We rent out field machinery, and our customers want a drone sprayer for plots that a tractor can't reach. The units travel on pick-ups, change hands every few days and are flown by people we have only briefly trained.

1. A battery-powered six-rotor crop sprayer that carries 30 litres (30 kg) of liquid and hovers with a full tank for 0.13 h, about 8 minutes, on one charge.
2. It uses our packs: 14 cells, 51.8 V, 28 Ah, 10 kg, in a case 168 x 110 x 298 mm high, with a handle on top and the lead near the top of one end. The pack is changed without tools.
3. It sprays at least 8 L/min at 3 bar.
4. The tank fills from either side with our 60 mm spout, and drains and rinses between customers.
5. Ready to fly, it stays within 3.2 x 3.0 m and 0.9 m high. Stowed, it fits a floor of 1.5 x 1.2 m. One person stows it without tools, and nothing comes loose to be lost.
6. At most 40 kg with battery and empty tank.
7. It survives a landing at three times its full weight.
8. It stands sun, crop chemicals and washing with a hose.
9. It holds its height over the crop, warns of obstacles ahead and shows the pilot the view forward. On the ground, one quick action cuts all power.
10. Blades and nozzles are changed with ordinary hand tools.
11. We expect 300 a year, at a middle price. The maker is a light-metal and plastics shop. It doesn't laminate composites, and its moulding tools have no unscrewing cores.

**Design reasoning**

**Six rotors for 66 to 70 kg**

The mass budget is 26.2 kg empty, 10 kg of battery and 30 kg of liquid: 66.2 kg. The pieces as sized add up to more, about 40.3 kg with the battery, so I size the lift for 70.3 kg. That is 690 N, or 115 N a rotor. The chosen outrunner gives 8.6 N m at 90 A, which turns the propeller at 3,600 rpm for about 210 N. Six give 1,260 N, 1.8 times the weight. Hover takes 8.6 x 115/210 = 4.7 N m against 5 N m rated. That is 6% in hand on an estimated propeller, so the timed hover must also show how hot the motors get. The motor drives the hub directly, and thrust is small beside the 2.4 kN static rating of its 6001 bearings.

The propellers are 936 mm across. At 760 mm the machine would be smaller, but the power to hold a given thrust rises as the diameter falls, by 936/760 = 1.23, and the hover time can't spare it. The nearest rotor axes are 1,002 mm apart, which leaves 66 mm between tips and an outline of 2.89 x 2.72 m.

**A long frame round tank and battery**

Tank and battery need a clear well about 430 x 260 mm. A round hub would need a ring 500 mm wide inside, and the folded arms would lie outside that. Two 40 x 40 x 2 mm rails with 260 mm between them do the same job. A bay at each end carries three arms between 2 mm aluminium plates. Carbon plate would be lighter, but the maker can't laminate it, and bought plate costs more.

If nothing relieves them, three rotors at full thrust bend each rail by (210 x 0.951 + 420 x 0.476)/2 = 200 N m at the rear tank screws. With the holes taken off, that is 63 MPa in 6061-T6.

The liquid sits about 65 mm ahead of the middle and the battery 174 mm behind it. Their moments, 30 x 65 and 10 x 174 kg mm, nearly cancel when the tank is full. As it empties the balance moves aft, and the rotors trim that out.

Upright legs under the rails would stand on a 300 mm track. Leaning out by 17 degrees, they stand on 640 mm. The tie between the cross braces sits 170 mm off the middle, so the room under the tank is open for draining.

**Stowing on 1.5 x 1.2 m**

Folding every arm downward fails: a rear arm reaches 670 mm from pin to lamp, and its pin would be 580 mm above the floor. The side arms therefore fold level along the body, rear pair first, and the front pair lies outside them. The nose and tail arms are shorter and fold down 86 degrees onto rubber buffers, about 20 mm clear of the floor. Stowed, the machine is about 1.30 x 1.03 m. On a pick-up, only the friction of rubber washers holds each folded arm, with 5 N m. Whether that is enough isn't shown: the road's jolts must be worked out, and a captive strap added if they are stronger.

**A hinge without play**

A quick latch wears, and the rotor sits up to 605 mm out, so a little slack becomes a visible wobble. Instead a threaded sleeve bridges both halves of the hinge and draws the play out of the pin. Eight turns free it, and it slides back along the arm until a hose clip stops it. This is slower, but nothing comes off. Full thrust gives 210 x 0.605 = 127 N m at the pin. The sleeve alone, measured at the bottom of its flutes, takes that at 17 MPa.

The arm is a bought carbon tube, 40 x 36 mm, cut and drilled by its supplier. Where it leaves the knuckle, 210 N x 525 mm gives 51 MPa. The leads run through the middle of the hinge. A fold draws out 26 mm, and two loose turns in the tube hold 38 mm.

**Blades and pods**

The blades are moulded in glass-filled nylon, one tool for each hand. Each is held between hub and top strap, and a disc spring presses on it with 510 N. Friction keeps a folded blade where it is put, and spinning pulls it straight. I estimate 35 MPa in the neck at 3,600 rpm, and flutter near 4,400 rpm when the nylon is moist. A spin test must confirm both.

The motor mount is die-cast, since 1,800 a year pay for a die. Two screws draw its slit keel onto the tube. The open housing is too weak for that, so they are tightened to 0.8 N m only after the controller is screwed down and ties the rim. The fitter has to keep to that order.

**Spray under the rotors**

A separate boom would have to fold on its own. Twelve nozzles on Y brackets under the arms fold with them and spray into the downwash. They pass 9.5 L/min at 3 bar. Two pumps of 5 L/min feed six nozzles each, so each pump has only 5% in hand.

The tank is rotationally moulded in HDPE with 3 mm walls, which suits 300 hollow bodies a year. It has a 76 mm mouth on each side and a screwed drain in its floor. The filler caps are moulded plain and their thread is cut on a lathe, as unscrewing cores are ruled out.

**Current and water**

Hover at 66.2 kg draws about 190 A, and six motors at their limit draw 540 A. The battery plug carries 300 A steadily and 600 A for 10 s. Each bay's board feeds three rotors: 270 A, and at the front 5 A more for the pumps. The terminals are rated at 340 A, but the board's copper has no rating yet, so the front board's heating must be measured over 10 s at full thrust. The rotors' feed has no fuse, because a blown one would drop the aircraft. Pulling the plug is the only cut-off so far.

ASA canopies close the bays. They are injection moulded with every opening but the drilled screw holes run out through the rim, so the tool opens in one direction. A sponge gasket on each deck presses on the canopy's wall, and weep holes in the floor let out what still gets in.

**Processes for 300 a year**

Rails, stubs, legs and skids are sawn from stock tube and drilled, and the rails' cable slots are milled. Sockets and hinge halves are turned, then milled or drilled. Plates are cut flat, and the three equipment brackets are bent from 3 mm sheet. Motors, controllers, pumps, radars, camera, nozzles and push-in fittings are bought.

**Building and servicing**

Landing gear comes first, then rails. Each floor gets its stubs and hinge roots on the bench and is riveted to the rails before its deck is bolted on. Boards and leads follow, then underside equipment, avionics, arms, canopies, tank and battery. A board can be changed through the deck's window. The tank's head leans over the front canopy, so the tank has to be lifted out before that canopy comes off. I accept this for the extra volume.

**Check against the brief**

1. Payload: thrust is met. The tank should hold about 33 L to its necks, to be checked by filling. Hover: the pack holds 51.8 x 28 = 1,450 Wh, and 87% of that at 9.7 kW gives 0.13 h at 66.2 kg. At 70.3 kg the power rises by 9% and the time falls to about 7.1 minutes: missed until weight comes out. That takes 70.3 - 66.2 = 4.1 kg, more than all the bay plates weigh, so rails, hinges and landing gear must be lightened too and their strength worked out again. If that falls short, would 8 minutes with about 26 litres do? Either way the sum has nothing in hand, so a timed hover must confirm the 0.13 h.
2. Battery: changed without tools. Funnels guide it in, and a strap with a cam buckle holds it. The guides leave 0.4 mm a side, so the buyer's packs must be measured to confirm the fit.
3. Flow: 9.5 L/min on rated figures, but not yet shown at the nozzles. The pressure lost in the hoses must be worked out and set against the pumps' curve; if 3 bar doesn't remain, larger pumps are needed.
4. Filling: met, 76 mm mouths. What stays behind after draining is to be tested.
5. Size: met, 2.89 x 2.72 m and 0.80 m high, and 1.30 x 1.03 m stowed, with no tools and no loose parts.
6. Mass: missed by about 0.3 kg on the present sum, which leaves out the contactor of point 9. The metal bay plates are the first place to save.
7. Hard landing: not shown. The load is 3 x 690 = 2,070 N, at worst on one skid. Legs, seats, their screws and the rails must be worked out for it, then tested.
8. Sun, chemicals and washing: to be tested. The gasket is squeezed least at the canopy's corners.
9. Height radar, forward radar and camera are fitted; their performance is to be tested. Power cut: met by the plug once the rotors have stopped, missed before that. It hangs inside their ring, so nobody can reach it safely while they turn. A latching contactor with pre-charge in the battery's feed must cut all power at one switch on the pilot's transmitter, locked out in flight. Its weight adds to what has to come out, and a test must show that it opens on the ground with the rotors turning, even if the machine has tipped over, but never in the air.
10. Hand tools: met. Hex keys free the blades, and the nozzle caps turn off by hand.
11. Maker's limits: met. Price: not costed.

The model below has neither the contactor nor the lighter parts yet. I won't release it until the contactor is in and tested, the machine with battery and empty tank is down to 40 kg, and a timed hover reaches 0.13 h with 30 litres, or with the smaller fill if the buyer agrees to it. The other sums and tests left open above must be settled first too.

design.py (build123d, millimetres) builds the pieces and their assembly, and ends with product, the parts list, where each made piece names the folder of its shop programs. Its other words: bodies: what moves as one, the first standing still; joins: how the copies of a body hold; joints: a tree, each at 0 in the pose drawn; stops: copies that meet at the end of a range; cables: drawn only; order: each copy with the way it comes from, and how far; show: about six seconds of the product at work; carries: the load of its use; yearly: how many are made in a year; spec: the ratings, loads, sizes and flows of such a product; drives: what moves each axis; tools: tool points with their payload; balances: it walks, flies, swims or balances. Part 1 of 4:

FILE: design.py
"""Six-rotor crop sprayer with a 30 litre tank. The nose points to -y, the aircraft's left is +x."""
import functools
import math
from collections import defaultdict
from contextlib import contextmanager

from build123d import *


def sin(degrees):
    return math.sin(math.radians(degrees))


def cos(degrees):
    return math.cos(math.radians(degrees))


def tan(degrees):
    return math.tan(math.radians(degrees))


def both(points):
    """The points and their twins across x = 0."""
    return [(side * x, y) for x, y in points for side in (1, -1)]


def four(x, y):
    return both([(x, y), (x, -y)])


def whole(half):
    """An outline from its right half, which runs anticlockwise."""
    return half + [(-p[0], *p[1:]) for p in reversed(half)]


CLEAR = {3: 3.4, 4: 4.5, 5: 5.5, 6: 6.6, 8: 8.4}  # clearance holes
CLOSE = {4: 4.2, 8: 8.2}  # drilled, for bolts that carry shear
PITCH = {3: 0.5, 4: 0.7, 5: 0.8, 6: 1, 8: 1.25}
LEAD_IN, EDGE = 0.5, 0.3  # chamfers
BUTTON_HEAD = {3: 5.7, 4: 7.6, 5: 9.5, 8: 14}

# ---- Axes
ARM_Z = 594  # height of the arms and rails
END_ROTOR = 976  # nose and tail rotors from the middle
SIDE_ROTOR = (891, 501)
SWEEP = 8.5  # of the side arms, off the cross axis
REACH = {"Front": 560, "Rear": 605, "End": 493}  # hinge pin to rotor axis

# ---- Centre frame; a bay's y runs outward from the aircraft's middle, its z from ARM_Z
BOX, BOX_WALL = 40, 2  # square tube of rails and stubs
RAIL_X, RAIL_END = 150, 366
BAY_Y = 232  # a bay's inner edge
PLATE = 2
INNER = RAIL_X - BOX / 2
DECK_TOP = BOX / 2 + PLATE

# ---- Canopies; plan corners are (x, y, radius) at the rim
CANOPY_WALL, CANOPY_DRAFT, CANOPY_EDGE, CANOPY_RIM = 2, 2, 3, -16
CANOPY_SIDE, CANOPY_END, CREASE_R, VALLEY_R = 174.5, 466.5, 6, 12
CANOPY_NOSE = [(CANOPY_SIDE, 277, 12), (238, 367, 7), (129, 458, 7), (103, CANOPY_END, 12)]
CANOPY_PLAN = {"Front": [(122, 270, 8), (156, 229, 12), (CANOPY_SIDE, 229, 8), *CANOPY_NOSE],
               "Rear": [(88, 250, 12), (118, 229, 12), (CANOPY_SIDE, 229, 8), *CANOPY_NOSE]}
CROWN = {"Front": (252, 106), "Rear": (245, 105)}  # y and z of its top
CROWN_R = (1200, 650)  # across and along
WING = (122, 320, 93, 340, 25)  # x, y and z of its highest line, radius along the aircraft, droop
SHOULDER = {"Front": [(130, 262, 99), (170, 240, 73), (170, 290, 66)], "Rear": [(112, 262, 100), (170, 240, 68), (170, 290, 62)]}  # three points of the facet behind each wing
BROW = (72, 59, 453, 56, 6)  # the pocket round the end arm: half width at its mouth and at its back, y of its back, height of the brow, corner
BROW_WALL, CORE_DRAFT = 1.5, 0.6  # the pocket's wall runs on up to the roof behind the brow, so that the core forms both
NOTCH_Z, STUB_NOTCH, SLEEVE_NOTCH = 27, 43, 32
BACK_NOTCH = (160, 245, 284)  # the back wall is open within this x, and the skirt starts at this y
CANOPY_SCREW_X, CANOPY_SCREW_Y = 94, 256
CANOPY_POST = (5.5, 10, 6, 8)  # across flats, length, stud, depth of its thread
SEAL_T, SEAL_SQUEEZE = 12, 1.3  # a sponge gasket on the deck presses on the inside of the canopy's wall all round
SEAL_OPENING = [(150, 283, 12), (200, 358, 12), (140, 402, 12), (106, 430, 6)]

# ---- Tank, drawn in place
TANK_WALL, TANK_EDGE, TANK_BLEND, BODY_EDGE = 3, 7, 4, 12
TANK_SEAT, TANK_TOP = ARM_Z + BOX / 2 + 7, 768
HEAD_FRONT = [(160, TANK_SEAT), (175, 709), (99, TANK_TOP)]  # x, z
HEAD_SIDE = [(-246, TANK_SEAT), (91, TANK_SEAT), (105, 676), (105, 738), (86, TANK_TOP), (-280, TANK_TOP)]  # y, z
HEAD_CORNERS = [[(175, -234, 709), (132, -272, 735), (160, -192, TANK_SEAT)], [(175, 48, 709), (160, 52, TANK_SEAT), (122, 105, 700)]]  # three points of each corner's facet
TROUGH, TROUGH_STEPS = (92, 30), [(120, 761), (-100, 761, 12), (-112, 756, 12), (-218, 756, 12), (-232, 749, 12), (-290, 749)]  # half width and slope of its banks; y and z of its floor
BODY_X, BODY_FLOOR = 122, 250
BODY_ROWS = [(BODY_FLOOR, 92, 50), (305, 104, 68), (545, BODY_X, 76), (TANK_SEAT + 30, BODY_X, 76)]  # z, half width, y of the back
LOBE_Y, CHANNEL_Y = -198, -178  # the front: a channel between two lobes
HEAD_CHANNEL = (76, 48, 11)  # it runs on up the head: half width at its mouth and floor, depth
NECK_AT, NECK_TILT = (133, -78, 743), 38
NECK_D, NECK_MOUTH, NECK_H = 94, 76, 30
NECK_PITCH, RIDGE, CREST, FLANKS, CAP_PLAY = 5, 3, 1.2, (10, 30), 0.6  # buttress thread: depth, crest, loaded and free flank, radial play
RIDGE_END, LIP_R, NECK_TURNS, DRAIN_TURNS = -5, 3.5, 1.5, 1  # the thread ends this far from a neck's lip
RIDGE_LAG = CREST + (RIDGE - CAP_PLAY) * tan(FLANKS[0]) + 0.1  # the drain cover's thread lies this far under the neck's
CAP_H, CAP_WALL, CAP_RIBS, GASKET, GASKET_SET = 22.5, 3, 16, 3, 2.1  # the sponge gasket takes 90 N, which 2 N m on the cap gives
CAP_SKIRT, CAP_BITE, CAP_GROOVE, CAP_BAND, CAP_LEAD = 2.5, 2, 3.2, (-16.5, -7.5), 2  # a filler cap's wall; its square thread's overlap, groove width, ends and their chamfer
CAP_RECESS, CAP_FLANK = NECK_D + 1.5, RIDGE_END - GASKET_SET - CREST / 2 - CAP_BITE * tan(FLANKS[0]) - 0.1  # the gasket's recess; height of the loaded flank
VENT_Y, VENT_STRIP = 14, 36
DRAIN_Y, DRAIN_D, DRAIN_MOUTH, DRAIN_H, COVER_H = -120, 44, 26, 20, 19.8
OUTLET_X, OUTLET_Z, OUTLET_D = 24, 296, 25
TANK_BOLT_Y, TANK_BOLT_Z = (-140, 25), -12
LOBE_FLOOR, LOBE_INSERT = -190, (80, 478)
LOBE_STEP = [(-210, 436), (LOBE_FLOOR, 456, 8), (LOBE_FLOOR, 505, 8), (-210, 545)]  # y, z: the recess across both front lobes
INSERT_D, INSERT_DEEP = 12, 7  # a blind spigot in a drilled hole; its flange is spin-welded to the wall
INSERT_FLANGE = {"Tank insert": (22, INNER - BODY_X - 0.05), "Lobe insert": (18, 3)}  # at the sides it reaches the rail

# ---- Propellers; blade rows are (x from the pivot, leading edge, trailing edge, thickness, pitch angle)
BLADE_PIVOT, BLADE_ROOT_D, BLADE_ROOT_T = 36, 32, 9
BLADE_ROWS = [(2, 15, -15, 7.6, 0), (24, 15, -16, 8.4, 2), (50, 19, -25, 7.4, 11), (85, 25, -41, 5.8, 19), (122, 27, -49, 5.6, 18), (165, 26, -42, 5.6, 16),
              (230, 23, -32, 5.4, 13), (300, 19, -25, 4.6, 11), (370, 15, -20, 3.2, 9), (412, 11, -17, 2.5, 8), (432, 4, -15, 2, 8)]
BLADE_NECK = (20, 66)  # between these the full oval of the neck blends into the aerofoil; 3.3 kN and the coning give it 35 MPa at 3,600 rpm, 22 in hover
NECK_CORES, CORE_SPAN, CORE_W = [(-10, -0.6), (-3.6, 0), (2.8, 0.4), (9.2, 0.6)], (13.5, 72), 1.4  # y and floor of the grooves that core the neck from below, along the load
BLADE_EDGE = 1  # land along both edges, where the mould parts

# ---- Y brackets; z = 0 at the stem's lower end
STEM_D, STEM_WALL = 20, 1.5
BRANCH = {"Side": (90, -205), "End": (100, -100)}  # nozzles from the stem
BRANCH_W, BRANCH_H, BRANCH_WALL = 16, 22, 2.5
FORK_DROP, BOSS_DROP, BOSS_D, BOSS_H = 14, 48, 19, 32
SPIGOT_H, STEM_BOLT = 22, 11
NIPPLE_D = 11

# ---- Bays
BAY_PLAN = [(170, BAY_Y, 2), (170, 276, 20), (220, 360, 6), (160, 421, 6), (121, 449, 6)]
DECK_PLAN = [BAY_PLAN[0], (170, 279, 20), (230, 366, 6), (127, 453, 6), (102, 461, 6), (75, 461, 2), (63, 449, 4)]  # it carries the seal out to the canopy's wall
DECK_WINDOW = (323, 192, 90)  # y, length, width
STUB_START = {"Front": 795, "Rear": 795, "End": 601}  # inner end, from the rotor
STUB_BOLTS = {"Front": (10, 58), "Rear": (10, 58), "End": (10,)}  # from the inner end
BOLT_ROW = 13  # screws off a stub's middle
STUB_RIVETS, RAIL_RIVET_Y = {"Front": (8, 70), "Rear": (8, 70), "End": (8,)}, 296  # they swell in their holes, aim each arm within 0.1 degree and hold the bay until it is bolted
RIVET, RIVET_HOLE = (4, 8.4, 1.7, 5.8), 4.1  # shank, head, its height, the set end
RAIL_BOLTS = [(BOLT_ROW, 240), (BOLT_ROW, 352), (-BOLT_ROW, 352)]  # outward from the rail's middle, and y
RAIL_SLOT = (290, 80, 28, 7)  # cable way: y, length, height, corner
LANE = RAIL_X - 10.5  # the leads run beside the key's way to the leg screws
SPACERS = {"Frame spacer": (4.3, 8, BOX - BOX_WALL), "Tank spacer": (5.3, 10, BOX - BOX_WALL), "Brace spacer": (5.3, 8, 17.5)}  # they bear on a tube's far wall
SOCKET_Y, SOCKET_SLOT = 150, 38  # the socket's leads enter the right rail here, bedded in sealant
CONNECTOR_Z, CONNECTOR_LEAN, BATTERY_LEAD = 477, 5, 20  # it hangs beside the rear right leg
P_CLIP, SOCKET_SCREW = (12, 1.5, 25), (16, 8)  # a clip keeps it from swinging in flight: width, thickness and reach; x and depth of the socket's thread
PLUG_BODY, PLUG_GRIP, PLUG_TOP, SOCKET_BODY = (-17, 30, 38, 22), (44, 25, 8), 59, (26, 17)  # ends, width and thickness; the grip's collar; the boot's end; the socket's end and thickness
PLUG_KEY, PLUG_POLES, PLUG_DEEP = [(10, -16), (10, 16), (-6, 16), (-10, 12), (-10, -12), (-6, -16)], 16, 14  # two cut corners let the plug in one way only
BULKHEAD_T, BULKHEAD_BOLT = 10, (60, 238)
BULKHEAD_POCKETS, POCKET_H, POCKET_DEPTH, POCKET_R = [(0, 100), *both([(74, 16), (112, 28)])], 32, 7.5, 7
WALL_BOLTS, WALL_SCREWS, WALL_PAD = [(33, 443), (152, 418.5)], [(25, 443), (94, 445)], 452.8
WALL_PLAN = [(20.5, 438), (41, 438), (48, 444, 7), (80, 444, 7), (86, 441), (102, 441), (108, 444, 7), (119, 444, 7), (141, 427, 7), (146, 411.5), (160, 413.5),
             (160, 420), (121, 449), (109, 449, 7), (104, WALL_PAD), (84, WALL_PAD), (79, 449, 7), (20.5, 449)]
DIVIDER_Y, DIVIDER_T, PAIR_Z = 112, 8, 12
POST, POST_X, POST_TOP, TRAY_Z = 10, 89.5, 29, 385
POST_Y = (DIVIDER_Y + (DIVIDER_T + POST) / 2, BAY_Y - POST / 2)
BATTERY, BATTERY_Y = (168, 110, 298), sum(POST_Y) / 2
PAD, PAD_X, PAD_Y = (24, 60, TANK_SEAT - ARM_Z - BOX / 2), 143, (-120, 20)
TRAY_FLAT, TRAY_LIP, LIP_ANGLE, LIP_RELIEF = 51.5, (150, 26), 70, 4  # the flared lips hold the pack's foot within 0.5
GUIDE, GUIDE_PLAY, GUIDE_RAMP, GUIDE_SEAT = (68, 98, 66, 18), 0.4, 8, 4  # inner and outer x, half length, height; a 30 degree funnel
WEBBING, WEBBING_Y, BUCKLE = (25, 1.2), 29, (40, 31, 10)  # the strap runs over the pack and under the tray
KEY_HOLE = 9.5  # the leg screws go in through these, and rubber plugs close them
RAIL_BUNG, BUNG_DEEP = (38, 38, 15), 9  # sponge in each rail's end; a bead of sealant closes the seams of walls, stubs and bulkhead
WEEP_HOLES, WEEP_D = [(120, 252), (110, 430)], 6  # water that comes in along the leads leaves at each corner of the floor
GROMMET_AT, GROMMET_D = (96, 346), 20
GROMMET_WAYS = [(1.8, -4.5, 2), (-1.8, -4.5, 2), (4.5, 0, 3), (-4.5, 0, 3), (0, 4, 4)]  # x, y, d: pump supply, its pulses, flow meter, camera or radar
MANIFOLD_Y, MANIFOLD_DROP, MANIFOLD_REACH = 362, 36, 22
ANTENNA_X, SMA, SMA_HOLE, SMA_NUT = -52, (6.35, 0.706, 9), 6.5, (8, 2)  # SMA: 1/4-36 and its length; the nut across flats, and its height

# ---- Distribution boards and avionics
BOARD, BOARD_Y, BOARD_Z = (150, 66, 2.4), 305, -14
BOARD_SCREWS, COVER_SCREWS = both([(70, -22)]), both([(29, 27)])
BOARD_HOLES = BOARD_SCREWS + COVER_SCREWS
MOTOR_SOCKETS, XT90_POLES = [(-56, 22), (0, 22), (56, 22)], 10.9
AUX_SOCKETS, XT30_POLES, XT30_H = [(x, -5.5) for x in (-58, 44, 60)], 5, 10
TERMINALS, TERMINAL_W, TERMINAL_H = [(0, -16), (0, 5)], 16, 12  # plus and minus
TERMINAL_PINS = (6, 2.54, 1.5)  # pins in a row, pitch, finished hole
LUGS = {"Cable lug": (16, 2.4, 31, 10.6, 8.2, 15), "Link lug": (13, 2, 23.5, 7.5, 5.5, 11)}  # tubular lugs M8 for 35 and 16 mm2: the palm's width and thickness, reach, the barrel, its bore and length
LUG_STACKS = {"Front": {"Link lug": 180}, "Rear": {"Cable lug": 180, "Link lug": 0}}  # bearings, from the terminal up: the feed comes from the right, the link leaves to the left
HOOD, HOOD_WALL, HOOD_FOOT, HOOD_DRAFT = (72, 18, 28.5), 1.8, 3, 0.6  # the terminal cover's channels: length, width, height
XT90_KEY, XT90_REACH = [(-9.5, 1.5), (7, 1.5), (9.5, 4), (9.5, 7), (7, 9.5), (-9.5, 9.5)], 38
STANDOFF_D = 4.2
CLINCH = {3: (4.2, 6.3, 1.5), 4: (5.4, 7.9, 2)}  # shank, body, height
RIVET_NUT = (5, 8, 0.8, 8.2, 3.7)  # M3: hole, head, its height, length under it, thread
AVIONICS_PLATE, AVIONICS_SCREWS = (222, 56), (104, 20)
SHELF = (DECK_WINDOW[0], DECK_TOP + PLATE)
MODULES = {"Flight controller": ((0, *SHELF), (72, 46, 18)), "Power module": ((74, *SHELF), (44, 36, 14)), "Radio receiver": ((-74, *SHELF), (44, 36, 14)),
           "Sensor hub": ((0, 409, DECK_TOP), (66, 32, 14)), "Positioning module": ((74, 409, DECK_TOP), (48, 36, 14))}  # place and size
PLUGS = {"Signal plug": (6, 4, 4, 5), "Supply plug": (10, 4.5, 5, 5), "Aux plug": (9, 3.6, 6, 7), "Coax plug": (3.7, 3.7, 4, 7)}  # the nose's width, height and length; the body's length
PORTS = {"Flight controller": [("Signal plug", 90, (-21, -7, 7, 21)), ("Signal plug", -90, (4, 14, 24)), ("Supply plug", 0, (-7, 7)), ("Signal plug", 180, (0,))],
         "Power module": [("Aux plug", -90, (-8,)), ("Supply plug", 180, (-7, 7)), ("Supply plug", 90, (10,))],
         "Radio receiver": [("Coax plug", 90, (-8, 8)), ("Signal plug", 90, (0,)), ("Signal plug", 0, (0,))],
         "Sensor hub": [("Signal plug", -90, range(-24, 25, 8)), ("Signal plug", 0, (0,)), ("Supply plug", 180, (5,)), ("Signal plug", 180, (-7,))],
         "Positioning module": [("Coax plug", -90, (-8, 8)), ("Signal plug", 180, (0,))]}  # the plug, its side's bearing, and its sockets from the middle
PORT_Z = 7

# ---- Landing gear; a leg's z runs up from the skid's axis
LEG_Y, LEG_LEAN, SKID_Z = 192, 17, 17
LEG_D, SKID_D, BRACE_D, TUBE_WALL, SLIP = 28, 25, 20, 1.5, 0.2
SKID_LENGTH, SKID_CAP = 646, (32, 4)  # the cap's length and end wall
SKID_X = RAIL_X + (ARM_Z - BOX / 2 - SKID_Z) * tan(LEG_LEAN)
LEG_SPAN = (ARM_Z - BOX / 2 - SKID_Z) / cos(LEG_LEAN)
BRACE_Z, BRACE_AT, BRACE_BEND = 202, 215, 4 * BRACE_D
TIE_X = 170  # it joins the braces at their left cranks, and leaves the room under the tank open
TEES = {"Skid": (33, SKID_D, 33, LEG_D, 52), "Brace": (35, LEG_D, 25, BRACE_D, 48)}  # ball, tube through it, neck, tube in it, length
TEE_FLOOR, SOCKET_BOLT = 18, 15
SEAT_D, SEAT_FLOOR, SEAT_LENGTH, SEAT_SCREW = 35, 22, 52, 10
SEAT_SCREWS = [e * LEG_Y + s * SEAT_SCREW for e in (1, -1) for s in (1, -1)]
SADDLE_D, SADDLE_START, SADDLE_FLOOR, SADDLE_LENGTH = 25, 4, 22, 50

# ---- Fold hinges; x runs outward from the pin, which lies along z on the side that the arm folds to
HINGE_D, PIN_D, PIN_Y, PIN_LENGTH = 50, 6, 14, 35
JAW, CHEEK_END, TONGUE = 14, 11, 22  # pin to the butting faces; pin to the cheeks' end; the tongue's thickness
COLLAR_D, COLLAR_FROM, COLLAR_TO = 54, -33, -30
LOCK_PITCH, LOCK_FROM, LOCK_RELIEF = 2, 18, 47  # M50 x 2 on the knuckle
PLUG, PLUG_D, PLUG_LENGTH, ROOT_BORE = 35.7, 48, 36, 22  # square end inside the stub
ROOT_SCREWS, END_SCREW = (-8, -28), -18  # from the stub's end
KNUCKLE_SHOULDER, KNUCKLE_D, KNUCKLE_END, KNUCKLE_FLOOR, KNUCKLE_BORE = 34, 46, 80, 20, 16
CROSS_PINS, CROSS_PIN = (48, 70), (4, 8)  # from both sides: the tube's bore stays clear for the leads
SLEEVE_D, SLEEVE_TO, SLEEVE_NOSE = 60, 38, (53, 14)
FLUTES, FLUTE_R, FLUTE_DEPTH = 12, 9, 1.4
RUNNING, PRESS = 0.1, 0.02
SLEEVE_TRAVEL, MOUTH, ROOT_MOUTH = 66, 1.5, (27, 5)  # the root's funnel keeps the leads off the butting faces
DRUM_Y = 18  # a groove in the heel turns the leads about this place, at 16.5 radius
BRAKE, BRAKE_POCKET = (PIN_D, 13, 3), (15, 2.4)  # a rubber washer in each side of the tongue, squeezed by a sixth: 5 N m keep a folded arm where it is put
RINGS = {"Sleeve ring": (46.5, 2, 2.7), "Lamp ring": (32, 2.5, 3.3)}  # O-rings' bore and cord, and the groove's width
RING_X, LAMP_RING_Z = -26.5, -6  # greased and squeezed by 10%, the sleeve's ring brakes its last two turns
FOLD = 2 * math.degrees(math.atan2(JAW, HINGE_D / 2 - PIN_Y))  # until the tongue's side meets the root
STOP_Y, STOP_ANGLE, STOP_W = 450 - SLIP, (40, 50, 6), 38  # an angle under each floor carries the buffer for nose or tail
BUFFER, BUFFER_DROP = (25, 20, 10), 40  # diameter, height, stud
END_FOLD = 86.2  # until the drawn-back sleeve meets the buffer, 6 degrees before a nozzle would touch anything
TUBE_D, TUBE_BORE = 40, 36
CLIP_W, CLIP_T, CLIP_GRIP, CLIP_EYE, OUTER_CLIP = 7, 2, 0.8, 35, {"Front": -124, "Rear": -132, "End": -205}

# ---- Drive pods; x runs outward from the rotor's axis, z from the tube's
MOUNT_FROM, MOUNT_TO, MOUNT_TOP, MOUNT_W, KEEL_Z = -58, 46, 26, 64, -38
MOUNT_SECTION = [(16, KEEL_Z), (26, -22, 20), (MOUNT_W / 2, MOUNT_TOP)]  # y, z
MOUNT_SIDE = [(-42, KEEL_Z), (39, KEEL_Z), (MOUNT_TO - 1, -27, 12), (MOUNT_TO, MOUNT_TOP), (MOUNT_FROM, MOUNT_TOP), (MOUNT_FROM + 1, -26, 12)]  # x, z
MOUNT_WALL, MOUNT_END, MOUNT_EDGE, MOUNT_FLANGE = 2.4, 4.2, 6, 4
DIE_DRAFT, RIB_DRAFT, DIE_BLEND = 0.7, 2, 0.8
SADDLE_T, SADDLE_TOP, BOSS_W, BOSS_TOP = 2.6, -4, 6.6, -24  # the ribs that carry the tube, and the bosses round M4 threads
LUG_W, SLIT, WELL_W = 20, 2, 8.4  # the clamp screws' seats lie in wells, the motor screws' in flutes
CLAMP_X, CLAMP_Z = (-32, 32), -29  # the clamp screws are tightened to 0.8 N m, with thread locker, and only while the screwed-down controller ties the rim
PEG_X, PEG_SEAT, PEG_PAD = (-4, 32), (9, 29.2), (8, 24.4)  # screws that pass through the tube's wall and set the rotor's axis upright; width and y of their seats outside and their pads inside
MOTOR_SCREWS, LEAD_X, LEAD_D = four(20, 27.5), 10, 23
LEAD_BUSH = (20, 30, 1.5, 15)  # bore, flange, its height, length
BULLET, BULLET_Y, POD_SIGNAL_X = (6, 10, 8, 20), 5.5, 6.5  # the pod's contacts: pin and its length, sleeve and its length; one by one they pass every bore
ESC_FROM, ESC_TO, ESC_H, ESC_FLOOR = -98, MOUNT_TO, 18, 2
MOTOR_Z, PHASE_X, PHASE_HOLE = MOUNT_TOP + ESC_H, -25, 13
BELL_D, MOTOR_H, STATOR_D, STACK, SLOTS, MAGNETS, SHAFT_D = 107, 42, 96, (12, 32), 36, 42, 12
BEARING, BEARING_Z = (12, 28, 8), (2, 22)  # 6001
PILOT_D, HUB_SCREWS = 10, four(11, 11)
HUB_W, HUB_T, HUB_STEP, HUB_H = 32, 10, 33, 16.5
STRAP_W, STRAP_T = 24, 4
WASHER, DISC_SPRING, SPRING_GAP = (12.2, 26, 1), (12.2, 25, 0.7), 1.15  # the spring, 1.6 high when free, presses with 510 N: 1.8 N m of friction
BUSH = (CLOSE[8], 12, BLADE_ROOT_T + 2 * WASHER[2] + SPRING_GAP)  # the pivot bolt clamps it solid
BLADE_Z = HUB_T + WASHER[2] + BLADE_ROOT_T / 2
STRAP_Z = HUB_T + BUSH[2]
BLADE_SWING = (-103.3, 104.8)  # back and forward, until the neck meets the hub's step

# ---- Spray gear
STEM_X, STEM_LENGTH = {"Side": 0, "End": -71}, {"Side": 178, "End": 135}
FOOT, FOOT_D, FOOT_H, FOOT_SCREWS = (50, 30, 4), 25, 28, four(MOTOR_SCREWS[0][0], 5.5)
COLLAR_W, COLLAR_R, COLLAR_BASE, COLLAR_EAR, COLLAR_SCREW = 20, 24, -25, (36, 16), 31  # the stem clamp; its ear's reach and height
NIPPLE_COLLAR, NIPPLE_THREAD = (14, 11), (10, 1, 8.8)  # across flats and length; M10 x 1 and its length
SMALL_GASKET, SMALL_GASKET_SET = 1.5, 1.2
NIPPLE_RELIEF, NIPPLE_TAP, NIPPLE_BORE = 8.5, 8, 5
NIPPLE_TOP, NIPPLE_END = BOSS_H + SMALL_GASKET_SET, -NIPPLE_COLLAR[1] - NIPPLE_THREAD[2]
BOSS_FLANGE, BOSS_SPIGOT, OUTLET_THREAD = (36, 4), 9, (16.66, 1.337, 9)  # the spin-welded boss takes G3/8
OUTLET_FLATS, OUTLET_REACH, OUTLET_RISE, OUTLET_SEAT = 21, 20, 28, BOSS_FLANGE[1] + SMALL_GASKET_SET
PUSH_IN, STRAINER_D, STRAINER_H, REDUCER_H = 18, 26, 66, 20  # depth of a 12 mm push-in socket; strainer and reducer
CAP_GASKETS = {"Cap gasket": (NECK_MOUTH - 2, NECK_D, GASKET), "Drain gasket": (DRAIN_MOUTH - 2, DRAIN_D, GASKET)}  # sponge, squeezed by 30%
GASKETS = {"Nipple washer": (NIPPLE_D, 16, SMALL_GASKET), "Nozzle gasket": (NIPPLE_BORE, NIPPLE_THREAD[0], SMALL_GASKET),
           "Outlet gasket": (16.7, OUTLET_FLATS, SMALL_GASKET)}  # each is squeezed by a fifth
NOZZLE_H, ELBOW_Z, ELBOW_REACH = 42, 9, 18
HOLDER_X, HOLDER_Y, HOLDER_H = INNER + 8, 90, 7  # under the left rail
SPLITTER_Z, SPLITTER_OFF, SPLITTER_H = 52, 20, 20
HOSE_BEND = 36  # of the 12 mm hoses

# ---- Bent brackets: the base lies at y < 0, the web's y runs on from the bend
BRACKET_T, BEND_R = 3, 3
PUMP_X, PUMP_OFF, PUMP_PORT, PUMP_REACH, PUMP_FEET, PUMP_V = 100, 38, 53, 40, four(32, 25), 110
METER_X, METER_V, METER_OFF, METER_REACH, METER_SCREWS = 23, 157, 14, 48, both([(11, 0)])
CAMERA_V, CAMERA_SCREWS, LAMP_X = 60, both([(30, 0)]), 35
RADAR_V, RADAR_SCREWS, TERRAIN_AT = 44, both([(20, 6)]), (22, -111)  # the terrain radar lies clear of the folded nozzles
BRACKETS = {"Pump": (284, 30, 90, both([(88, -17), (120, -17)])), "Camera": (104, 24, 90, both([(42, -15)])), "Radar": (96, 128, 100, both([(41, -69)]))}  # width, base, bend, bolts
BRACKET_Y = {"Pump": 269, "Camera": 400}
RADAR_X = -132


UP = (Align.CENTER, Align.CENTER, Align.MIN)
DOWN = (Align.CENTER, Align.CENTER, Align.MAX)
X, Y, Z = Vector(1, 0, 0), Vector(0, 1, 0), Vector(0, 0, 1)


# ================================================================ features

def facing(at, way):
    """A place at a point, with its z along a direction."""
    return Plane(origin=at, z_dir=way).location


def rod(at, way, d, length):
    return Solid.make_cylinder(d / 2, length, Plane(origin=at, z_dir=way))


def block(x0, x1, y0, y1, z0, z1):
    return Solid.make_box(x1 - x0, y1 - y0, z1 - z0, Plane(origin=(x0, y0, z0)))


def inset(points, by):
    """An anticlockwise outline with each side moved inward."""
    moved = []
    for a, b, c in zip(points[-1:] + points[:-1], points, points[1:] + points[:1]):
        u, v = (Vector(p[1] - q[1], q[0] - p[0]).normalized() for p, q in ((a, b), (b, c)))
        step = (u + v) * (by / (1 + u.dot(v)))
        moved.append((b[0] + step.X, b[1] + step.Y, *b[2:]))
    return moved


def outline(points):
    """A sketch through corners (x, y) or (x, y, radius)."""
    with BuildSketch(mode=Mode.PRIVATE) as sketch:
        Polygon(*[p[:2] for p in points], align=None)
        for p in points:
            if len(p) > 2:
                fillet(sketch.vertices().sort_by_distance((p[0], p[1], 0))[0], p[2])
    return sketch.sketch


def facet(a, b, c, wall=0):
    """The plane through three points, which run anticlockwise as seen from outside, moved in by a wall."""
    return Plane(a, z_dir=(Vector(b) - Vector(a)).cross(Vector(c) - Vector(a))).offset(-wall)


def twin(plane):
    """A plane's mirror image across x = 0."""
    return Plane(*((-v.X, v.Y, v.Z) for v in (plane.origin, plane.x_dir, plane.z_dir)))


ROOF, UPRIGHT, ANY = (0.3, 2), (-0.3, 0.3), (-2, 2)  # kinds of faces, by the z of their normals


def edges_between(part, one=ANY, other=ANY):
    """The edges at which faces of two kinds meet at an angle."""
    normals = defaultdict(list)
    for face in part.faces():
        for edge in face.edges():
            normals[edge].append(face.normal_at(edge @ 0.5))
    return [edge for edge, (a, b) in normals.items() if a.get_angle(b) > 1 and any(one[0] < p.Z < one[1] and other[0] < q.Z < other[1] for p, q in ((a, b), (b, a)))]


def hole(at, way, d, depth, **more):
    """A drilled hole, as the designer and the drill jig both take it."""
    return {"at": tuple(at), "along": tuple(way), "d": d, "depth": depth, **more}


def tapped(at, way, m, depth, blind=False):
    return hole(at, way, round(m - PITCH[m] + 0.01, 1), depth + 3 * PITCH[m] * blind, tap=m, tap_depth=depth, blind=blind)


def drilled(holes):
    """What a list of holes takes away; threads are plain, at the major diameter."""
    tools = []
    for h in holes:
        at, way = Vector(h["at"]), Vector(h["along"])
        tools.append(rod(at, way, h.get("tap", h.get("ream", h["d"])), h.get("tap_depth", h["depth"])))
        if h.get("blind"):
            point = Solid.make_cone(h["d"] / 2, 0, 0.3 * h["d"], Plane(origin=at + way * h["depth"], z_dir=way))
            tools[-1] = tools[-1].fuse(rod(at, way, h["d"], h["depth"]), point)
    return tools


def mouth_chamfer(at, way, d):
    return Solid.make_cone(d / 2 + LEAD_IN, d / 2 - LEAD_IN, 2 * LEAD_IN, Plane(origin=at, z_dir=way))


def thread(male, d, start, end, pitch=None):
    return {"male": male, "d": d, "pitch": pitch or PITCH[d], "from": list(start), "to": list(end)}


# ================================================================ canopies

def arch(at, top, radius, reach):
    """A sketch under a circular arc that runs between the two ends of reach."""
    a, b = ((u, top - radius + math.sqrt(radius ** 2 - (u - at) ** 2)) for u in reach)
    return Face(Wire([Edge.make_three_point_arc(a, (at, top), b), *Wire.make_polygon([b, (b[0], -400), (a[0], -400), a], False).edges()]))


def drafted(plan, draft, wall, low, high):
    """An upright body on a plan at the canopy's rim."""
    def level_plan(z):
        by = wall + (z - CANOPY_RIM) * tan(draft)
        rim = outline(plan).wire()
        return Pos(0, 0, z) * (rim.offset_2d(-by) if by else rim)

    return Solid.make_loft([level_plan(low), level_plan(high)], True)


def over_wing(end, wall):
    """What the drooping wing and the shoulder's facet take off the crown at +x."""
    x, y, z, radius, droop = WING
    along = Vector(cos(droop), 0, -sin(droop))
    with BuildPart(mode=Mode.PRIVATE) as part:
        add(block(40, 260, 210, 480, 0, 130))
        extrude(Plane((x, 0, z), x_dir=Y, z_dir=along) * arch(y, -wall, radius - wall, (200, 490)), amount=200, both=True, mode=Mode.SUBTRACT)
        split(bisect_by=facet(*SHOULDER[end], wall), keep=Keep.TOP)
        fillet(edges_between(part.part, (-0.99, -0.3), (-0.99, -0.3)), VALLEY_R + wall)
    return part.part


@functools.cache
def canopy_body(end, wall=0):
    """The canopy as a solid; with a wall, the room inside it."""
    (apex, top), (across, along), wing = CROWN[end], CROWN_R, over_wing(end, wall)
    section = Plane.XZ * arch(0, along - wall, across - wall, (-260, 260))
    with BuildPart() as body:
        add(drafted(whole(CANOPY_PLAN[end]), CANOPY_DRAFT, wall, CANOPY_RIM - wall, top + 2))
        add(Solid.make_loft([(Pos(0, apex, top - along) * Rot(turn, 0, 0) * section).outer_wire() for turn in range(6, -37, -6)]), mode=Mode.INTERSECT)
        add([wing, wing.mirror(Plane.YZ)], mode=Mode.SUBTRACT)
        fillet(edges_between(body.part, ROOF, ROOF), CREASE_R - wall)
        fillet(edges_between(body.part, ROOF, UPRIGHT), CANOPY_EDGE - wall)
    return body.part


def canopy_holes():
    return [h for s in (1, -1) for h in (hole((s * CANOPY_SCREW_X, CANOPY_END, 0), -Y, CLEAR[3], 6), hole((s * CANOPY_SIDE, CANOPY_SCREW_Y, 0), -s * X, CLEAR[3], 6))]


def side_arm(side):
    """A side arm in its bay: the origin at the rotor, x outward along the arm."""
    return Pos(side * SIDE_ROTOR[0], SIDE_ROTOR[1]) * Rot(0, 0, 90 - side * (90 - SWEEP))


def pocket_plan(y):
    """The pocket's right half, from its back out to y."""
    mouth, back, deep, _, corner = BROW
    return [(back, deep, corner), (back + (mouth - back) * (y - deep) / (CANOPY_END - deep), y)]


def gateway(half, top, corner):
    """A notch that opens downward through the rim."""
    low = CANOPY_RIM - CANOPY_WALL
    return outline(whole([(half + (top - low) * tan(CANOPY_DRAFT), low), (half, top, corner)]))


@functools.cache
def canopy_moulding(end):
    (wide, skirt, deep), (mouth, _, _, brow, corner) = BACK_NOTCH, BROW
    plan, low, high = whole(pocket_plan(CANOPY_END + 10)), CANOPY_RIM - 2 * CANOPY_WALL, CROWN[end][1]
    pocket = drafted(plan, CORE_DRAFT, 0, low, high)
    with BuildPart() as shell:
        add(canopy_body(end))
        add(canopy_body(end, CANOPY_WALL) - drafted(plan, -CORE_DRAFT, -BROW_WALL, low, high), mode=Mode.SUBTRACT)
        add(pocket & canopy_body(end, CANOPY_WALL), mode=Mode.SUBTRACT)
        add(pocket & Solid.extrude((Plane.XZ * gateway(mouth + corner, brow, corner)).face(), Y * 500), mode=Mode.SUBTRACT)
        for s in (1, -1):
            extrude(side_arm(s) * (Plane.YZ.offset(-700) * gateway(STUB_NOTCH / 2, NOTCH_Z, 2)), amount=60, both=True, mode=Mode.SUBTRACT)
        extrude(Plane.XZ.offset(-BROW[2]) * gateway(SLEEVE_NOTCH, SLEEVE_NOTCH, SLEEVE_NOTCH - 2), amount=10, both=True, mode=Mode.SUBTRACT)
        back = whole([(200, 200), (200, skirt), (wide, skirt), (wide - 20, deep)])
        loft([Pos(0, 0, z) * outline(inset(back, (z - NOTCH_Z) * tan(CANOPY_DRAFT))) for z in (low, NOTCH_Z)], ruled=True, mode=Mode.SUBTRACT)
    return shell.part


def canopy(end):
    moulding = canopy_moulding(end)
    with BuildPart() as shell:
        add(moulding)
        add(drilled(canopy_holes()), mode=Mode.SUBTRACT)
    return shell.part


def make_front_canopy():
    return canopy("Front")


def make_rear_canopy():
    return canopy("Rear")


def seal_rim(end):
    """Just inside the skirt, and behind the pocket's wall."""
    skirt = (DECK_TOP - CANOPY_RIM) * tan(CANOPY_DRAFT) + CANOPY_WALL
    thinner = skirt - (DECK_TOP - CANOPY_RIM) * tan(CORE_DRAFT) - BROW_WALL
    back, mouth = ((x, y + thinner) for x, y, *_ in pocket_plan(CANOPY_END - thinner))
    return inset(whole([*CANOPY_PLAN[end], (*mouth, 2), (*back, BROW[4] + 2)]), skirt - SEAL_SQUEEZE)


def bay_seal(end):
    """It follows the canopy's wall, and gives where it lies over a bolt's head."""
    with BuildPart() as part:
        with BuildSketch():
            add(outline(seal_rim(end)))
            add(outline(whole(SEAL_OPENING)), mode=Mode.SUBTRACT)
        extrude(amount=SEAL_T)
    return part.part


def make_front_bay_seal():
    return bay_seal("Front")


def make_rear_bay_seal():
    return bay_seal("Rear")


# ================================================================ tank

def neck(side):
    return Pos(side * NECK_AT[0], *NECK_AT[1:]) * Rot(0, side * NECK_TILT, 0)


DRAIN = Pos(0, DRAIN_Y, BODY_FLOOR) * Rot(180, 0, 0)
NECKS = (*((neck(s), NECK_D, NECK_H, NECK_MOUTH, NECK_TURNS) for s in (1, -1)), (DRAIN, DRAIN_D, DRAIN_H, DRAIN_MOUTH, DRAIN_TURNS))
INSERTS = [*(("Tank insert", facing((s * BODY_X, y, ARM_Z + TANK_BOLT_Z), s * X)) for s in (1, -1) for y in TANK_BOLT_Y),
           *(("Lobe insert", facing((x, LOBE_FLOOR, z), -Y)) for x, z in both([LOBE_INSERT]))]


def ridge(crest, root, end, turns):
    """A buttress thread between two radii; a neck's bears on its underside, a cap's on its top."""
    steep, shallow = (CREST / 2 + abs(crest - root) * tan(a) for a in FLANKS)
    below, above = (steep, shallow) if crest > root else (shallow, steep)
    section = Plane.XZ * outline([(root, -below), (crest, -CREST / 2), (crest, CREST / 2), (root, above)])
    half = Solid.sweep(section.face(), Edge.make_helix(NECK_PITCH, NECK_PITCH / 2, crest), is_frenet=True)
    return [Pos(0, 0, end - k * NECK_PITCH / 2) * Rot(0, 0, 180 * k) * half for k in range(round(2 * turns), 0, -1)]


def cap_ridge(d, turns):
    """A cap's thread, which bears under the neck's when the gasket is squeezed."""
    r = d / 2 + CAP_PLAY
    return ridge(r - RIDGE, r + 0.5, RIDGE_END - RIDGE_LAG - GASKET_SET, turns)


def body_section(z, half, back, wall):
    r = BODY_EDGE + 2 - wall
    plan = [(46, CHANNEL_Y, TANK_EDGE + wall), (58, LOBE_Y, r), (half - 16, LOBE_Y, r), (half, LOBE_Y + 22, r + 10), (half, back - 30, r + 10), (half - 26, back, r + 10)]
    return Pos(0, 0, max(z, BODY_FLOOR + wall)) * outline(inset(whole(plan), wall))


@functools.cache
def tank_body(wall=0):
    """The tank as it leaves the mould, necks closed; with a wall, the room inside it."""
    (half, bank), (mouth, floor, deep), low = TROUGH, HEAD_CHANNEL, TROUGH_STEPS[-1][1] - 10
    with BuildPart() as trough:
        extrude(Plane.XZ * outline(inset(whole([(half + (z - TANK_TOP) / tan(bank), z) for z in (low, TANK_TOP + 10)]), -wall)), amount=300, both=True)
        steps = [*TROUGH_STEPS[::-1], (TROUGH_STEPS[0][0], 800), (TROUGH_STEPS[-1][0], 800)]
        extrude(Plane.YZ * outline(inset(steps, -wall)), amount=200, both=True, mode=Mode.INTERSECT)
    with BuildPart() as head:
        extrude(Plane.XZ * outline(inset(whole(HEAD_FRONT), wall)), amount=300, both=True)
        extrude(Plane.YZ * outline(inset(HEAD_SIDE, wall)), amount=200, both=True, mode=Mode.INTERSECT)
        for corner in (facet(*points, wall) for points in HEAD_CORNERS):
            split(bisect_by=corner, keep=Keep.BOTTOM)
            split(bisect_by=twin(corner), keep=Keep.BOTTOM)
        front = Plane((0, *HEAD_SIDE[0]), x_dir=X, z_dir=Vector(0, *HEAD_SIDE[-1]) - Vector(0, *HEAD_SIDE[0]))
        extrude(front * outline(inset(whole([(2 * mouth - floor, -deep), (floor, deep)]), -wall)), amount=200, both=True, mode=Mode.SUBTRACT)
        add(trough.part, mode=Mode.SUBTRACT)
        fillet(edges_between(head.part), TANK_EDGE - wall)
    with BuildPart() as tank:
        loft([body_section(*row, wall) for row in BODY_ROWS], ruled=True)
        fillet(tank.faces().sort_by(Axis.Z)[0].edges(), BODY_EDGE - wall)
        extrude(Plane.YZ * outline(inset(LOBE_STEP, -wall)), amount=200, both=True, mode=Mode.SUBTRACT)
        add(head.part)
        fillet(tank.edges(Select.NEW), TANK_BLEND + wall)
        for place, d, high, *_ in NECKS:
            r = d / 2 - RIDGE - wall
            revolve(place * Rot(0, 0, 90) * (Plane.XZ * outline([(0, -20), (r, -20), (r, high - wall, LIP_R - wall / 3), (0, high - wall)])), Axis(place))
            fillet(tank.edges(Select.NEW), 1.5 + wall)
        for place, d, high, _, turns in NECKS * (not wall):
            for turn in ridge(d / 2, d / 2 - RIDGE - 0.4, high + RIDGE_END, turns):
                add(place * turn)
    return tank.part


def tank_holes():
    outlets = [hole((s * OUTLET_X, CHANNEL_Y, OUTLET_Z), Y, OUTLET_D, 6) for s in (1, -1)]
    inserts = [hole(place.position, -Plane(place).z_dir, INSERT_D, 6) for _, place in INSERTS]
    return outlets + inserts + [hole((place * Pos(0, 0, high)).position, -Plane(place).z_dir, mouth, 6) for place, _, high, mouth, _ in NECKS]


def make_tank():
    with BuildPart() as tank:
        add(tank_body())
        add(tank_body(TANK_WALL), mode=Mode.SUBTRACT)
        add(drilled(tank_holes()), mode=Mode.SUBTRACT)
    return tank.part


def cap_blank():
    """The cap as it leaves the mould; z = 0 is the face that presses the gasket."""
    r, crest, low = NECK_D / 2 + CAP_PLAY, NECK_D / 2 - CAP_BITE, CAP_WALL - CAP_H
    with BuildPart() as cap:
        revolve(Plane.XZ * outline([(0, 0), (crest - 0.15, 0), (crest, CAP_BAND[0] + CAP_LEAD), (r + 0.2, CAP_BAND[0]), (r + 0.3, low),
                                    (r + CAP_SKIRT + 0.4, low), (r + CAP_SKIRT, CAP_WALL, 2), (0, CAP_WALL)]), Axis.Z)
        with Locations((0, 0, low)), PolarLocations(r + CAP_SKIRT + 0.2, CAP_RIBS):
            Cone(2.2, 1.7, CAP_H - 2.5, align=UP)
        with Locations((0, -VENT_Y)):
            Cone(3, 3.1, CAP_WALL, align=UP, mode=Mode.SUBTRACT)
    return cap.part


def make_filler_cap():
    """Its thread bears under the neck's when the gasket is squeezed, and runs out into the recess that holds the gasket."""
    r, crest, blank = NECK_D / 2 + CAP_PLAY, NECK_D / 2 - CAP_BITE, cap_blank()
    section = Plane.XZ * outline([(crest - 1, 0), (r, 0), (r, CAP_GROOVE), (crest - 1, CAP_GROOVE)])
    turn = Solid.sweep(section.face(), Edge.make_helix(NECK_PITCH, NECK_PITCH, r), is_frenet=True)
    with BuildPart() as cap:
        add(blank)
        revolve(Plane.XZ * outline([(crest - 1, 0), (crest - 1, CAP_BAND[1] - CAP_LEAD), (CAP_RECESS / 2, CAP_BAND[1]), (CAP_RECESS / 2, 0)]), Axis.Z, mode=Mode.SUBTRACT)
        for k in range(4):
            add(Pos(0, 0, CAP_FLANK - k * NECK_PITCH) * turn, mode=Mode.SUBTRACT)
    return cap.part


# ================================================================ blades

def blade_line(row, hand, side):
    """Points from the leading to the trailing edge: on the back (side 1), the camber line (0) or the face (-1)."""
    x, lead, trail, thick, angle = row
    points, oval = [], min(max((BLADE_NECK[1] - x) / (BLADE_NECK[1] - BLADE_NECK[0]), 0), 1)
    for t in (0, 0.03, 0.1, 0.22, 0.38, 0.58, 0.8, 1):
        y = lead + (trail - lead) * t
        camber = (lead - trail) * t * (1 - t) * angle / 110 * (1 - oval)
        full = oval * (4 * t * (1 - t)) ** 0.35 + (1 - oval) * t ** 0.5 * (1 - t) ** 1.2 / 0.357
        points.append(Vector(x, hand * y, y * tan(angle) + camber + side * (BLADE_EDGE + (thick - BLADE_EDGE) * full) / 2))
    return points


def blade_section(row, hand):
    back, face = blade_line(row, hand, 1), blade_line(row, hand, -1)
    curves = [Edge.make_spline(points, parameters=list(range(len(points)))) for points in (back, face[::-1])]
    return Face(Wire([curves[0], Edge.make_line(back[-1], face[-1]), curves[1], Edge.make_line(face[0], back[0])]))


def blade(hand):
    """Along x from its pivot; hand 1 turns anticlockwise as seen from above."""
    r, h, bore = BLADE_ROOT_D / 2, BLADE_ROOT_T / 2, (BUSH[1] + SLIP) / 2
    face = [(bore + 0.05, h), (10, h), (10.4, 2.5), (12, 2.5), (12.4, h), (r - 0.2, h)]  # cored under the washers
    with BuildPart() as part:
        loft([blade_section(row, hand) for row in BLADE_ROWS])
        Cylinder(r - 3, 2 * BLADE_ROOT_T, mode=Mode.SUBTRACT)
        revolve(Plane.YZ * outline([(bore, 0), *((x, -z) for x, z in face), (r, 0), *face[::-1]]), Axis.Z)
        for y, floor in NECK_CORES:
            start = math.sqrt(CORE_SPAN[0] ** 2 - y ** 2)
            with BuildSketch(Plane.XY.offset(floor)), Locations(((start + CORE_SPAN[1]) / 2, hand * y)):
                SlotOverall(CORE_SPAN[1] - start, CORE_W)
            extrude(amount=-BLADE_ROOT_T, taper=-3, mode=Mode.SUBTRACT)
    return part.part


def make_blade_ccw():
    return blade(1)


def make_blade_cw():
    return blade(-1)


# ================================================================ Y brackets

def branch_section(x, top, wall, lean=0):
    wide, low = BRANCH_W / 2 - wall, -BRANCH_H - bool(wall)
    return Pos(x, 0, top) * Rot(0, lean, 0) * (Plane.YZ * outline(whole([(wide, low), (wide - 0.5, -wall, 4 - wall)])))


def channel(end, wall):
    way = math.copysign(1, end)
    stations = ((way * (STEM_D / 2 - 1 + wall), 2 * way), (end - way * (BOSS_D / 2 - 1.5 + wall), -2 * way))
    return Solid.make_loft([branch_section(x, branch_top(x, end), wall, lean).wire() for x, lean in stations], True)


def branch_top(x, end):
    return -FORK_DROP - (BOSS_DROP + 4 - FORK_DROP) * x / end


def y_bracket(kind, drill=True):
    """Two channels, open below, from the stem's spigot to the nozzle bosses."""
    r, plug, low = STEM_D / 2, STEM_D / 2 - STEM_WALL - 0.1, -FORK_DROP - BRANCH_H - 6
    with BuildPart() as part:
        revolve(Plane.XZ * outline([(0, low), (r + 0.8, low), (r, 0), (plug, 0), (plug - 0.2, SPIGOT_H - 1), (plug - 0.8, SPIGOT_H), (0, SPIGOT_H)]), Axis.Z)
        for end in BRANCH[kind]:
            loft([branch_section(x, branch_top(x, end), 0) for x in (0, end)], ruled=True)
            with Locations((end, 0, -BOSS_DROP)):
                Cone(BOSS_D / 2, BOSS_D / 2 - 0.5, BOSS_H, align=DOWN)
                Cone(NIPPLE_D / 2 + 0.4, NIPPLE_D / 2 + 0.1, BOSS_H, align=DOWN, mode=Mode.SUBTRACT)
            add(channel(end, BRANCH_WALL), mode=Mode.SUBTRACT)
        revolve(Plane.XZ * outline([(0, low), (r - 1.8, low), (r - 2.6, -4), (plug - 2.5, -2), (plug - 2.9, SPIGOT_H), (0, SPIGOT_H)]), Axis.Z, mode=Mode.SUBTRACT)
        if drill:
            add(drilled(spigot_holes()), mode=Mode.SUBTRACT)
    return part.part


def spigot_holes():
    return [hole((0, -STEM_D / 2, STEM_BOLT), Y, CLEAR[4], STEM_D)]


def make_side_y_bracket():
    return y_bracket("Side")


def make_end_y_bracket():
    return y_bracket("End")


# ================================================================ centre frame

def arm_place(kind, side=1):
    return Pos(0, END_ROTOR) * Rot(0, 0, 90) if kind == "End" else side_arm(side)


def stub_length(kind):
    return STUB_START[kind] - REACH[kind] + COLLAR_FROM


def stub_place(kind, side=1):
    return arm_place(kind, side) * Pos(COLLAR_FROM - REACH[kind], 0)


def stub_bolts(kind):
    return [(x - stub_length(kind), s * BOLT_ROW) for x in STUB_BOLTS[kind] for s in (1, -1)]


def stub_rivets(kind):
    return [(x - stub_length(kind), 0) for x in STUB_RIVETS[kind]]


def in_plan(place, points):
    return [tuple((place * Pos(*p)).position)[:2] for p in points]


END_ROOT_SCREWS = in_plan(stub_place("End"), [(END_SCREW, s * BOLT_ROW) for s in (1, -1)])
BRACKET_NUTS = [(x, BRACKET_Y[kind] - y) for kind in BRACKET_Y for x, y in BRACKETS[kind][3]]
TUBE_BOLTS = both([(RAIL_X + x, y) for x, y in RAIL_BOLTS] + in_plan(stub_place("Front"), stub_bolts("Front"))) + in_plan(stub_place("End"), stub_bolts("End"))
BLOCK_BOLTS = both([BULKHEAD_BOLT, *WALL_BOLTS])

FLOOR_RIVETS = both([(RAIL_X, RAIL_RIVET_Y), *in_plan(stub_place("Front"), stub_rivets("Front"))]) + in_plan(stub_place("End"), stub_rivets("End"))


def upright_holes(points, d=CLEAR[4]):
    return [hole((x, y, BOX / 2), -Z, d, BOX) for x, y in points]


def spacer_holes(at, way, d, spacer, across):
    return [hole(at, way, SPACERS[spacer][1] + SLIP, across / 4), hole(at, way, d, across)]


def tube_bolt_holes(points):
    return [h for x, y in points for h in spacer_holes((x, y, BOX / 2), -Z, CLOSE[4], "Frame spacer", BOX)]


def rivet_holes(points):
    return [hole((x, y, -BOX / 2), Z, RIVET_HOLE, BOX_WALL) for x, y in points]


def plate_holes(points, d):
    return [hole((x, y, PLATE), -Z, d, PLATE) for x, y in points]


SQUARE_TUBE = Rectangle(BOX, BOX) - Rectangle(BOX - 2 * BOX_WALL, BOX - 2 * BOX_WALL)


RAIL_NUTS_AT = [(s * CANOPY_SCREW_Y, 0) for s in (1, -1)]


def rail_holes(side):
    out, inward = side * BOX / 2, -side * X
    bolts = [(DIVIDER_Y, s * PAIR_Z, 4, "Frame spacer") for s in (1, -1)] + [(y, TANK_BOLT_Z, 5, "Tank spacer") for y in TANK_BOLT_Y]
    across = [h for y, z, m, spacer in bolts for h in spacer_holes((out, y, z), inward, CLEAR[m], spacer, BOX)]
    return [*tube_bolt_holes([(side * x, s * y) for x, y in RAIL_BOLTS for s in (1, -1)]),
            *(hole((0, y, BOX / 2), -Z, KEY_HOLE, BOX_WALL) for y in SEAT_SCREWS), *rivet_holes([(0, s * RAIL_RIVET_Y) for s in (1, -1)]),
            *upright_holes([(0, y) for y in SEAT_SCREWS], CLEAR[5]), *across, *(hole((out, y, z), inward, RIVET_NUT[0], BOX_WALL) for y, z in RAIL_NUTS_AT)]


def rail_slots(side):
    """Cable ways: the wall that each is in, its y and its length."""
    return [(-side, s * RAIL_SLOT[0], RAIL_SLOT[1]) for s in (1, -1)] + [(side, SOCKET_Y, SOCKET_SLOT)] * (side < 0)


def rail(side):
    with BuildPart() as part:
        extrude(Plane.XZ * SQUARE_TUBE, amount=RAIL_END, both=True)
        for wall, y, length in rail_slots(side):
            with BuildSketch(Plane.YZ), Locations((y, 0)):
                RectangleRounded(length, *RAIL_SLOT[2:])
            extrude(amount=wall * BOX, mode=Mode.SUBTRACT)
        add(drilled(rail_holes(side)), mode=Mode.SUBTRACT)
    return part.part


def make_left_rail():
    return rail(1)


def make_right_rail():
    return rail(-1)


def stub_holes(kind):
    rows = (END_SCREW,) if kind == "End" else ROOT_SCREWS
    antennas = [hole((ANTENNA_X, 0, s * BOX / 2), -s * Z, SMA_HOLE, BOX_WALL) for s in (1, -1)]
    screws = upright_holes([(x, s * BOLT_ROW) for x in rows for s in (1, -1)], CLOSE[4])
    return tube_bolt_holes(stub_bolts(kind)) + rivet_holes(stub_rivets(kind)) + screws + antennas * (kind == "Front")


def stub(kind):
    with BuildPart() as part:
        extrude(Plane.YZ * SQUARE_TUBE, amount=-stub_length(kind))
        add(drilled(stub_holes(kind)), mode=Mode.SUBTRACT)
    return part.part


def make_front_stub():
    return stub("Front")


def make_rear_stub():
    return stub("Rear")


def make_end_stub():
    return stub("End")


def floor_holes(front):
    """Drilled to size for the arms' bolts and rivets and the pressed-in standoffs and nuts."""
    standoffs = plate_holes([(x, BOARD_Y + y) for x, y in BOARD_HOLES], STANDOFF_D)
    return plate_holes(TUBE_BOLTS + END_ROOT_SCREWS, CLOSE[4]) + plate_holes(FLOOR_RIVETS, RIVET_HOLE) + standoffs + plate_holes(BRACKET_NUTS, CLINCH[4][0]) * front


def floor(front):
    with BuildPart() as part:
        with BuildSketch():
            add(outline(whole(BAY_PLAN)))
            with Locations(*BLOCK_BOLTS, (0, MANIFOLD_Y)):
                Circle(CLEAR[4] / 2, mode=Mode.SUBTRACT)
            with Locations(*both(WALL_SCREWS)):
                Circle(CLEAR[3] / 2, mode=Mode.SUBTRACT)
            with Locations(*both(WEEP_HOLES)):
                Circle(WEEP_D / 2, mode=Mode.SUBTRACT)
            if front:
                with Locations(*both([GROMMET_AT])):
                    Circle(GROMMET_D / 2, mode=Mode.SUBTRACT)
        extrude(amount=PLATE)
        add(drilled(floor_holes(front)), mode=Mode.SUBTRACT)
    return part.part


def make_front_floor():
    return floor(True)


def make_rear_floor():
    return floor(False)


DECK_NUTS = [(x, DECK_WINDOW[0] + y) for x, y in four(*AVIONICS_SCREWS)]


def deck_holes():
    return plate_holes(TUBE_BOLTS + END_ROOT_SCREWS, CLOSE[4]) + plate_holes(DECK_NUTS, CLINCH[3][0])


def make_deck():
    with BuildPart() as part:
        with BuildSketch():
            add(outline(whole(DECK_PLAN)))
            with Locations(*BLOCK_BOLTS):
                Circle(CLEAR[4] / 2, mode=Mode.SUBTRACT)
            with Locations((0, DECK_WINDOW[0])):
                RectangleRounded(*DECK_WINDOW[1:], 10, mode=Mode.SUBTRACT)
        extrude(amount=PLATE)
        add(drilled(deck_holes()), mode=Mode.SUBTRACT)
    return part.part


def make_avionics_plate():
    with BuildPart() as part:
        with BuildSketch():
            RectangleRounded(*AVIONICS_PLATE, 5)
            with Locations(*four(*AVIONICS_SCREWS)):
                Circle(CLEAR[3] / 2, mode=Mode.SUBTRACT)
        extrude(amount=PLATE)
    return part.part


def post_screw_holes(y, thick):
    return [hole((x, y, z), -Y, CLEAR[4], thick) for x, z in four(POST_X, PAIR_Z)]


def bulkhead_holes():
    return upright_holes(both([(BULKHEAD_BOLT[0], BULKHEAD_BOLT[1] - BAY_Y)])) + post_screw_holes(BULKHEAD_T, BULKHEAD_T)


def make_bulkhead():
    with BuildPart() as part:
        Box(2 * INNER, BULKHEAD_T, BOX, align=(Align.CENTER, Align.MIN, Align.CENTER))
        with BuildSketch(Plane.XZ.offset(-BULKHEAD_T)):
            for x, length in BULKHEAD_POCKETS:
                with Locations((x, 0)):
                    RectangleRounded(length, POCKET_H, POCKET_R)
        extrude(amount=POCKET_DEPTH, mode=Mode.SUBTRACT)
        add(drilled(bulkhead_holes()), mode=Mode.SUBTRACT)
    return part.part


def wall_holes():
    """Tapped from both faces, so that one piece serves left and right."""
    screws = [tapped((x, y, s * BOX / 2), -s * Z, 3, 7, True) for x, y in WALL_SCREWS for s in (1, -1)]
    return upright_holes(WALL_BOLTS) + screws + [tapped((CANOPY_SCREW_X, WALL_PAD, 0), -Y, 3, 12)]


def make_corner_wall():
    with BuildPart() as part:
        extrude(outline(WALL_PLAN), amount=BOX / 2, both=True)
        add(drilled(wall_holes()), mode=Mode.SUBTRACT)
    return part.part


def stop_holes():
    thick = STOP_ANGLE[2]
    return [*(hole((x, STOP_Y - y, 0), Z, CLOSE[4], thick) for x, y in END_ROOT_SCREWS), tapped((0, 0, BUFFER_DROP), Y, 6, thick)]


def make_fold_stop():
    """z = 0 lies on the floor's underside, and the buffer on y = 0."""
    long, high, thick = STOP_ANGLE
    with BuildPart() as part:
        extrude(Plane.YZ * outline([(0, 0), (long, 0), (long, thick), (thick, thick), (thick, high), (0, high)]), amount=STOP_W / 2, both=True)
        add(drilled(stop_holes()), mode=Mode.SUBTRACT)
    return part.part


def make_fold_buffer():
    d, high, stud = BUFFER
    return turned((0, -stud), (3, -stud), (3, 0), (d / 2, 0), (d / 2, high, 1), (0, high))


def divider_holes():
    return post_screw_holes(DIVIDER_T / 2, DIVIDER_T) + [tapped((x, 0, z), X * (-x / INNER), 4, 12, True) for x, z in four(INNER, PAIR_Z)]


def make_divider():
    with BuildPart() as part:
        Box(2 * INNER, DIVIDER_T, BOX)
        add(drilled(divider_holes()), mode=Mode.SUBTRACT)
    return part.part


def post_holes():
    return [tapped((0, POST / 2, s * PAIR_Z), -Y, 4, POST) for s in (1, -1)] + [tapped((0, 0, TRAY_Z - ARM_Z), Z, 4, 10, True), tapped((0, 0, POST_TOP), -Z, 4, 9.5, True)]


def make_battery_post():
    with BuildPart() as part:
        with Locations((0, 0, POST_TOP)):
            Box(POST, POST, ARM_Z + POST_TOP - TRAY_Z, align=DOWN)
        add(drilled(post_holes()), mode=Mode.SUBTRACT)
    return part.part


def tray_faces():
    """The tray's floor and one lip, each flat; the lip's y runs on from its bend."""
    wide, long = TRAY_LIP
    with BuildSketch(mode=Mode.PRIVATE) as base:
        RectangleRounded(2 * POST_X + 16, POST_Y[1] - POST_Y[0] + 16, 5)
        with PolarLocations(TRAY_FLAT - LIP_RELIEF / 2, 2, 90):
            Rectangle(long, wide + 2 * LIP_RELIEF, align=(Align.MIN, Align.CENTER), mode=Mode.SUBTRACT)
        Rectangle(wide, 2 * TRAY_FLAT)
        with Locations(*four(POST_X, POST_Y[1] - BATTERY_Y)):
            Circle(CLEAR[4] / 2, mode=Mode.SUBTRACT)
        with Locations(*both([(x, 0) for x in (25, 45, 65)])):
            SlotOverall(80, 11, rotation=90, mode=Mode.SUBTRACT)
        Circle(12, mode=Mode.SUBTRACT)
        with Locations(*both([(BATTERY[0] / 2 + 2, WEBBING_Y)])):
            SlotCenterToCenter(WEBBING[0], 4, rotation=90, mode=Mode.SUBTRACT)
    return base.sketch, outline(whole([(wide / 2, 0), (wide / 2, long, 5)]))


def make_battery_tray():
    """Its bends have a radius of one thickness."""
    (base, lip), w, pivot = tray_faces(), TRAY_LIP[0] / 2, 2 * PLATE
    place = Pos(0, TRAY_FLAT, pivot) * Rot(LIP_ANGLE, 0, 0) * Pos(0, 0, -pivot)
    with BuildPart() as part:
        revolve(Plane.XZ.offset(-TRAY_FLAT) * outline(whole([(w, 0), (w, PLATE)])), Axis((0, TRAY_FLAT, pivot), X), LIP_ANGLE)
        extrude(place * lip, amount=PLATE, dir=Plane(place).z_dir)
        mirror(about=Plane.XZ)
        extrude(base, amount=PLATE, dir=Z)
    return part.part
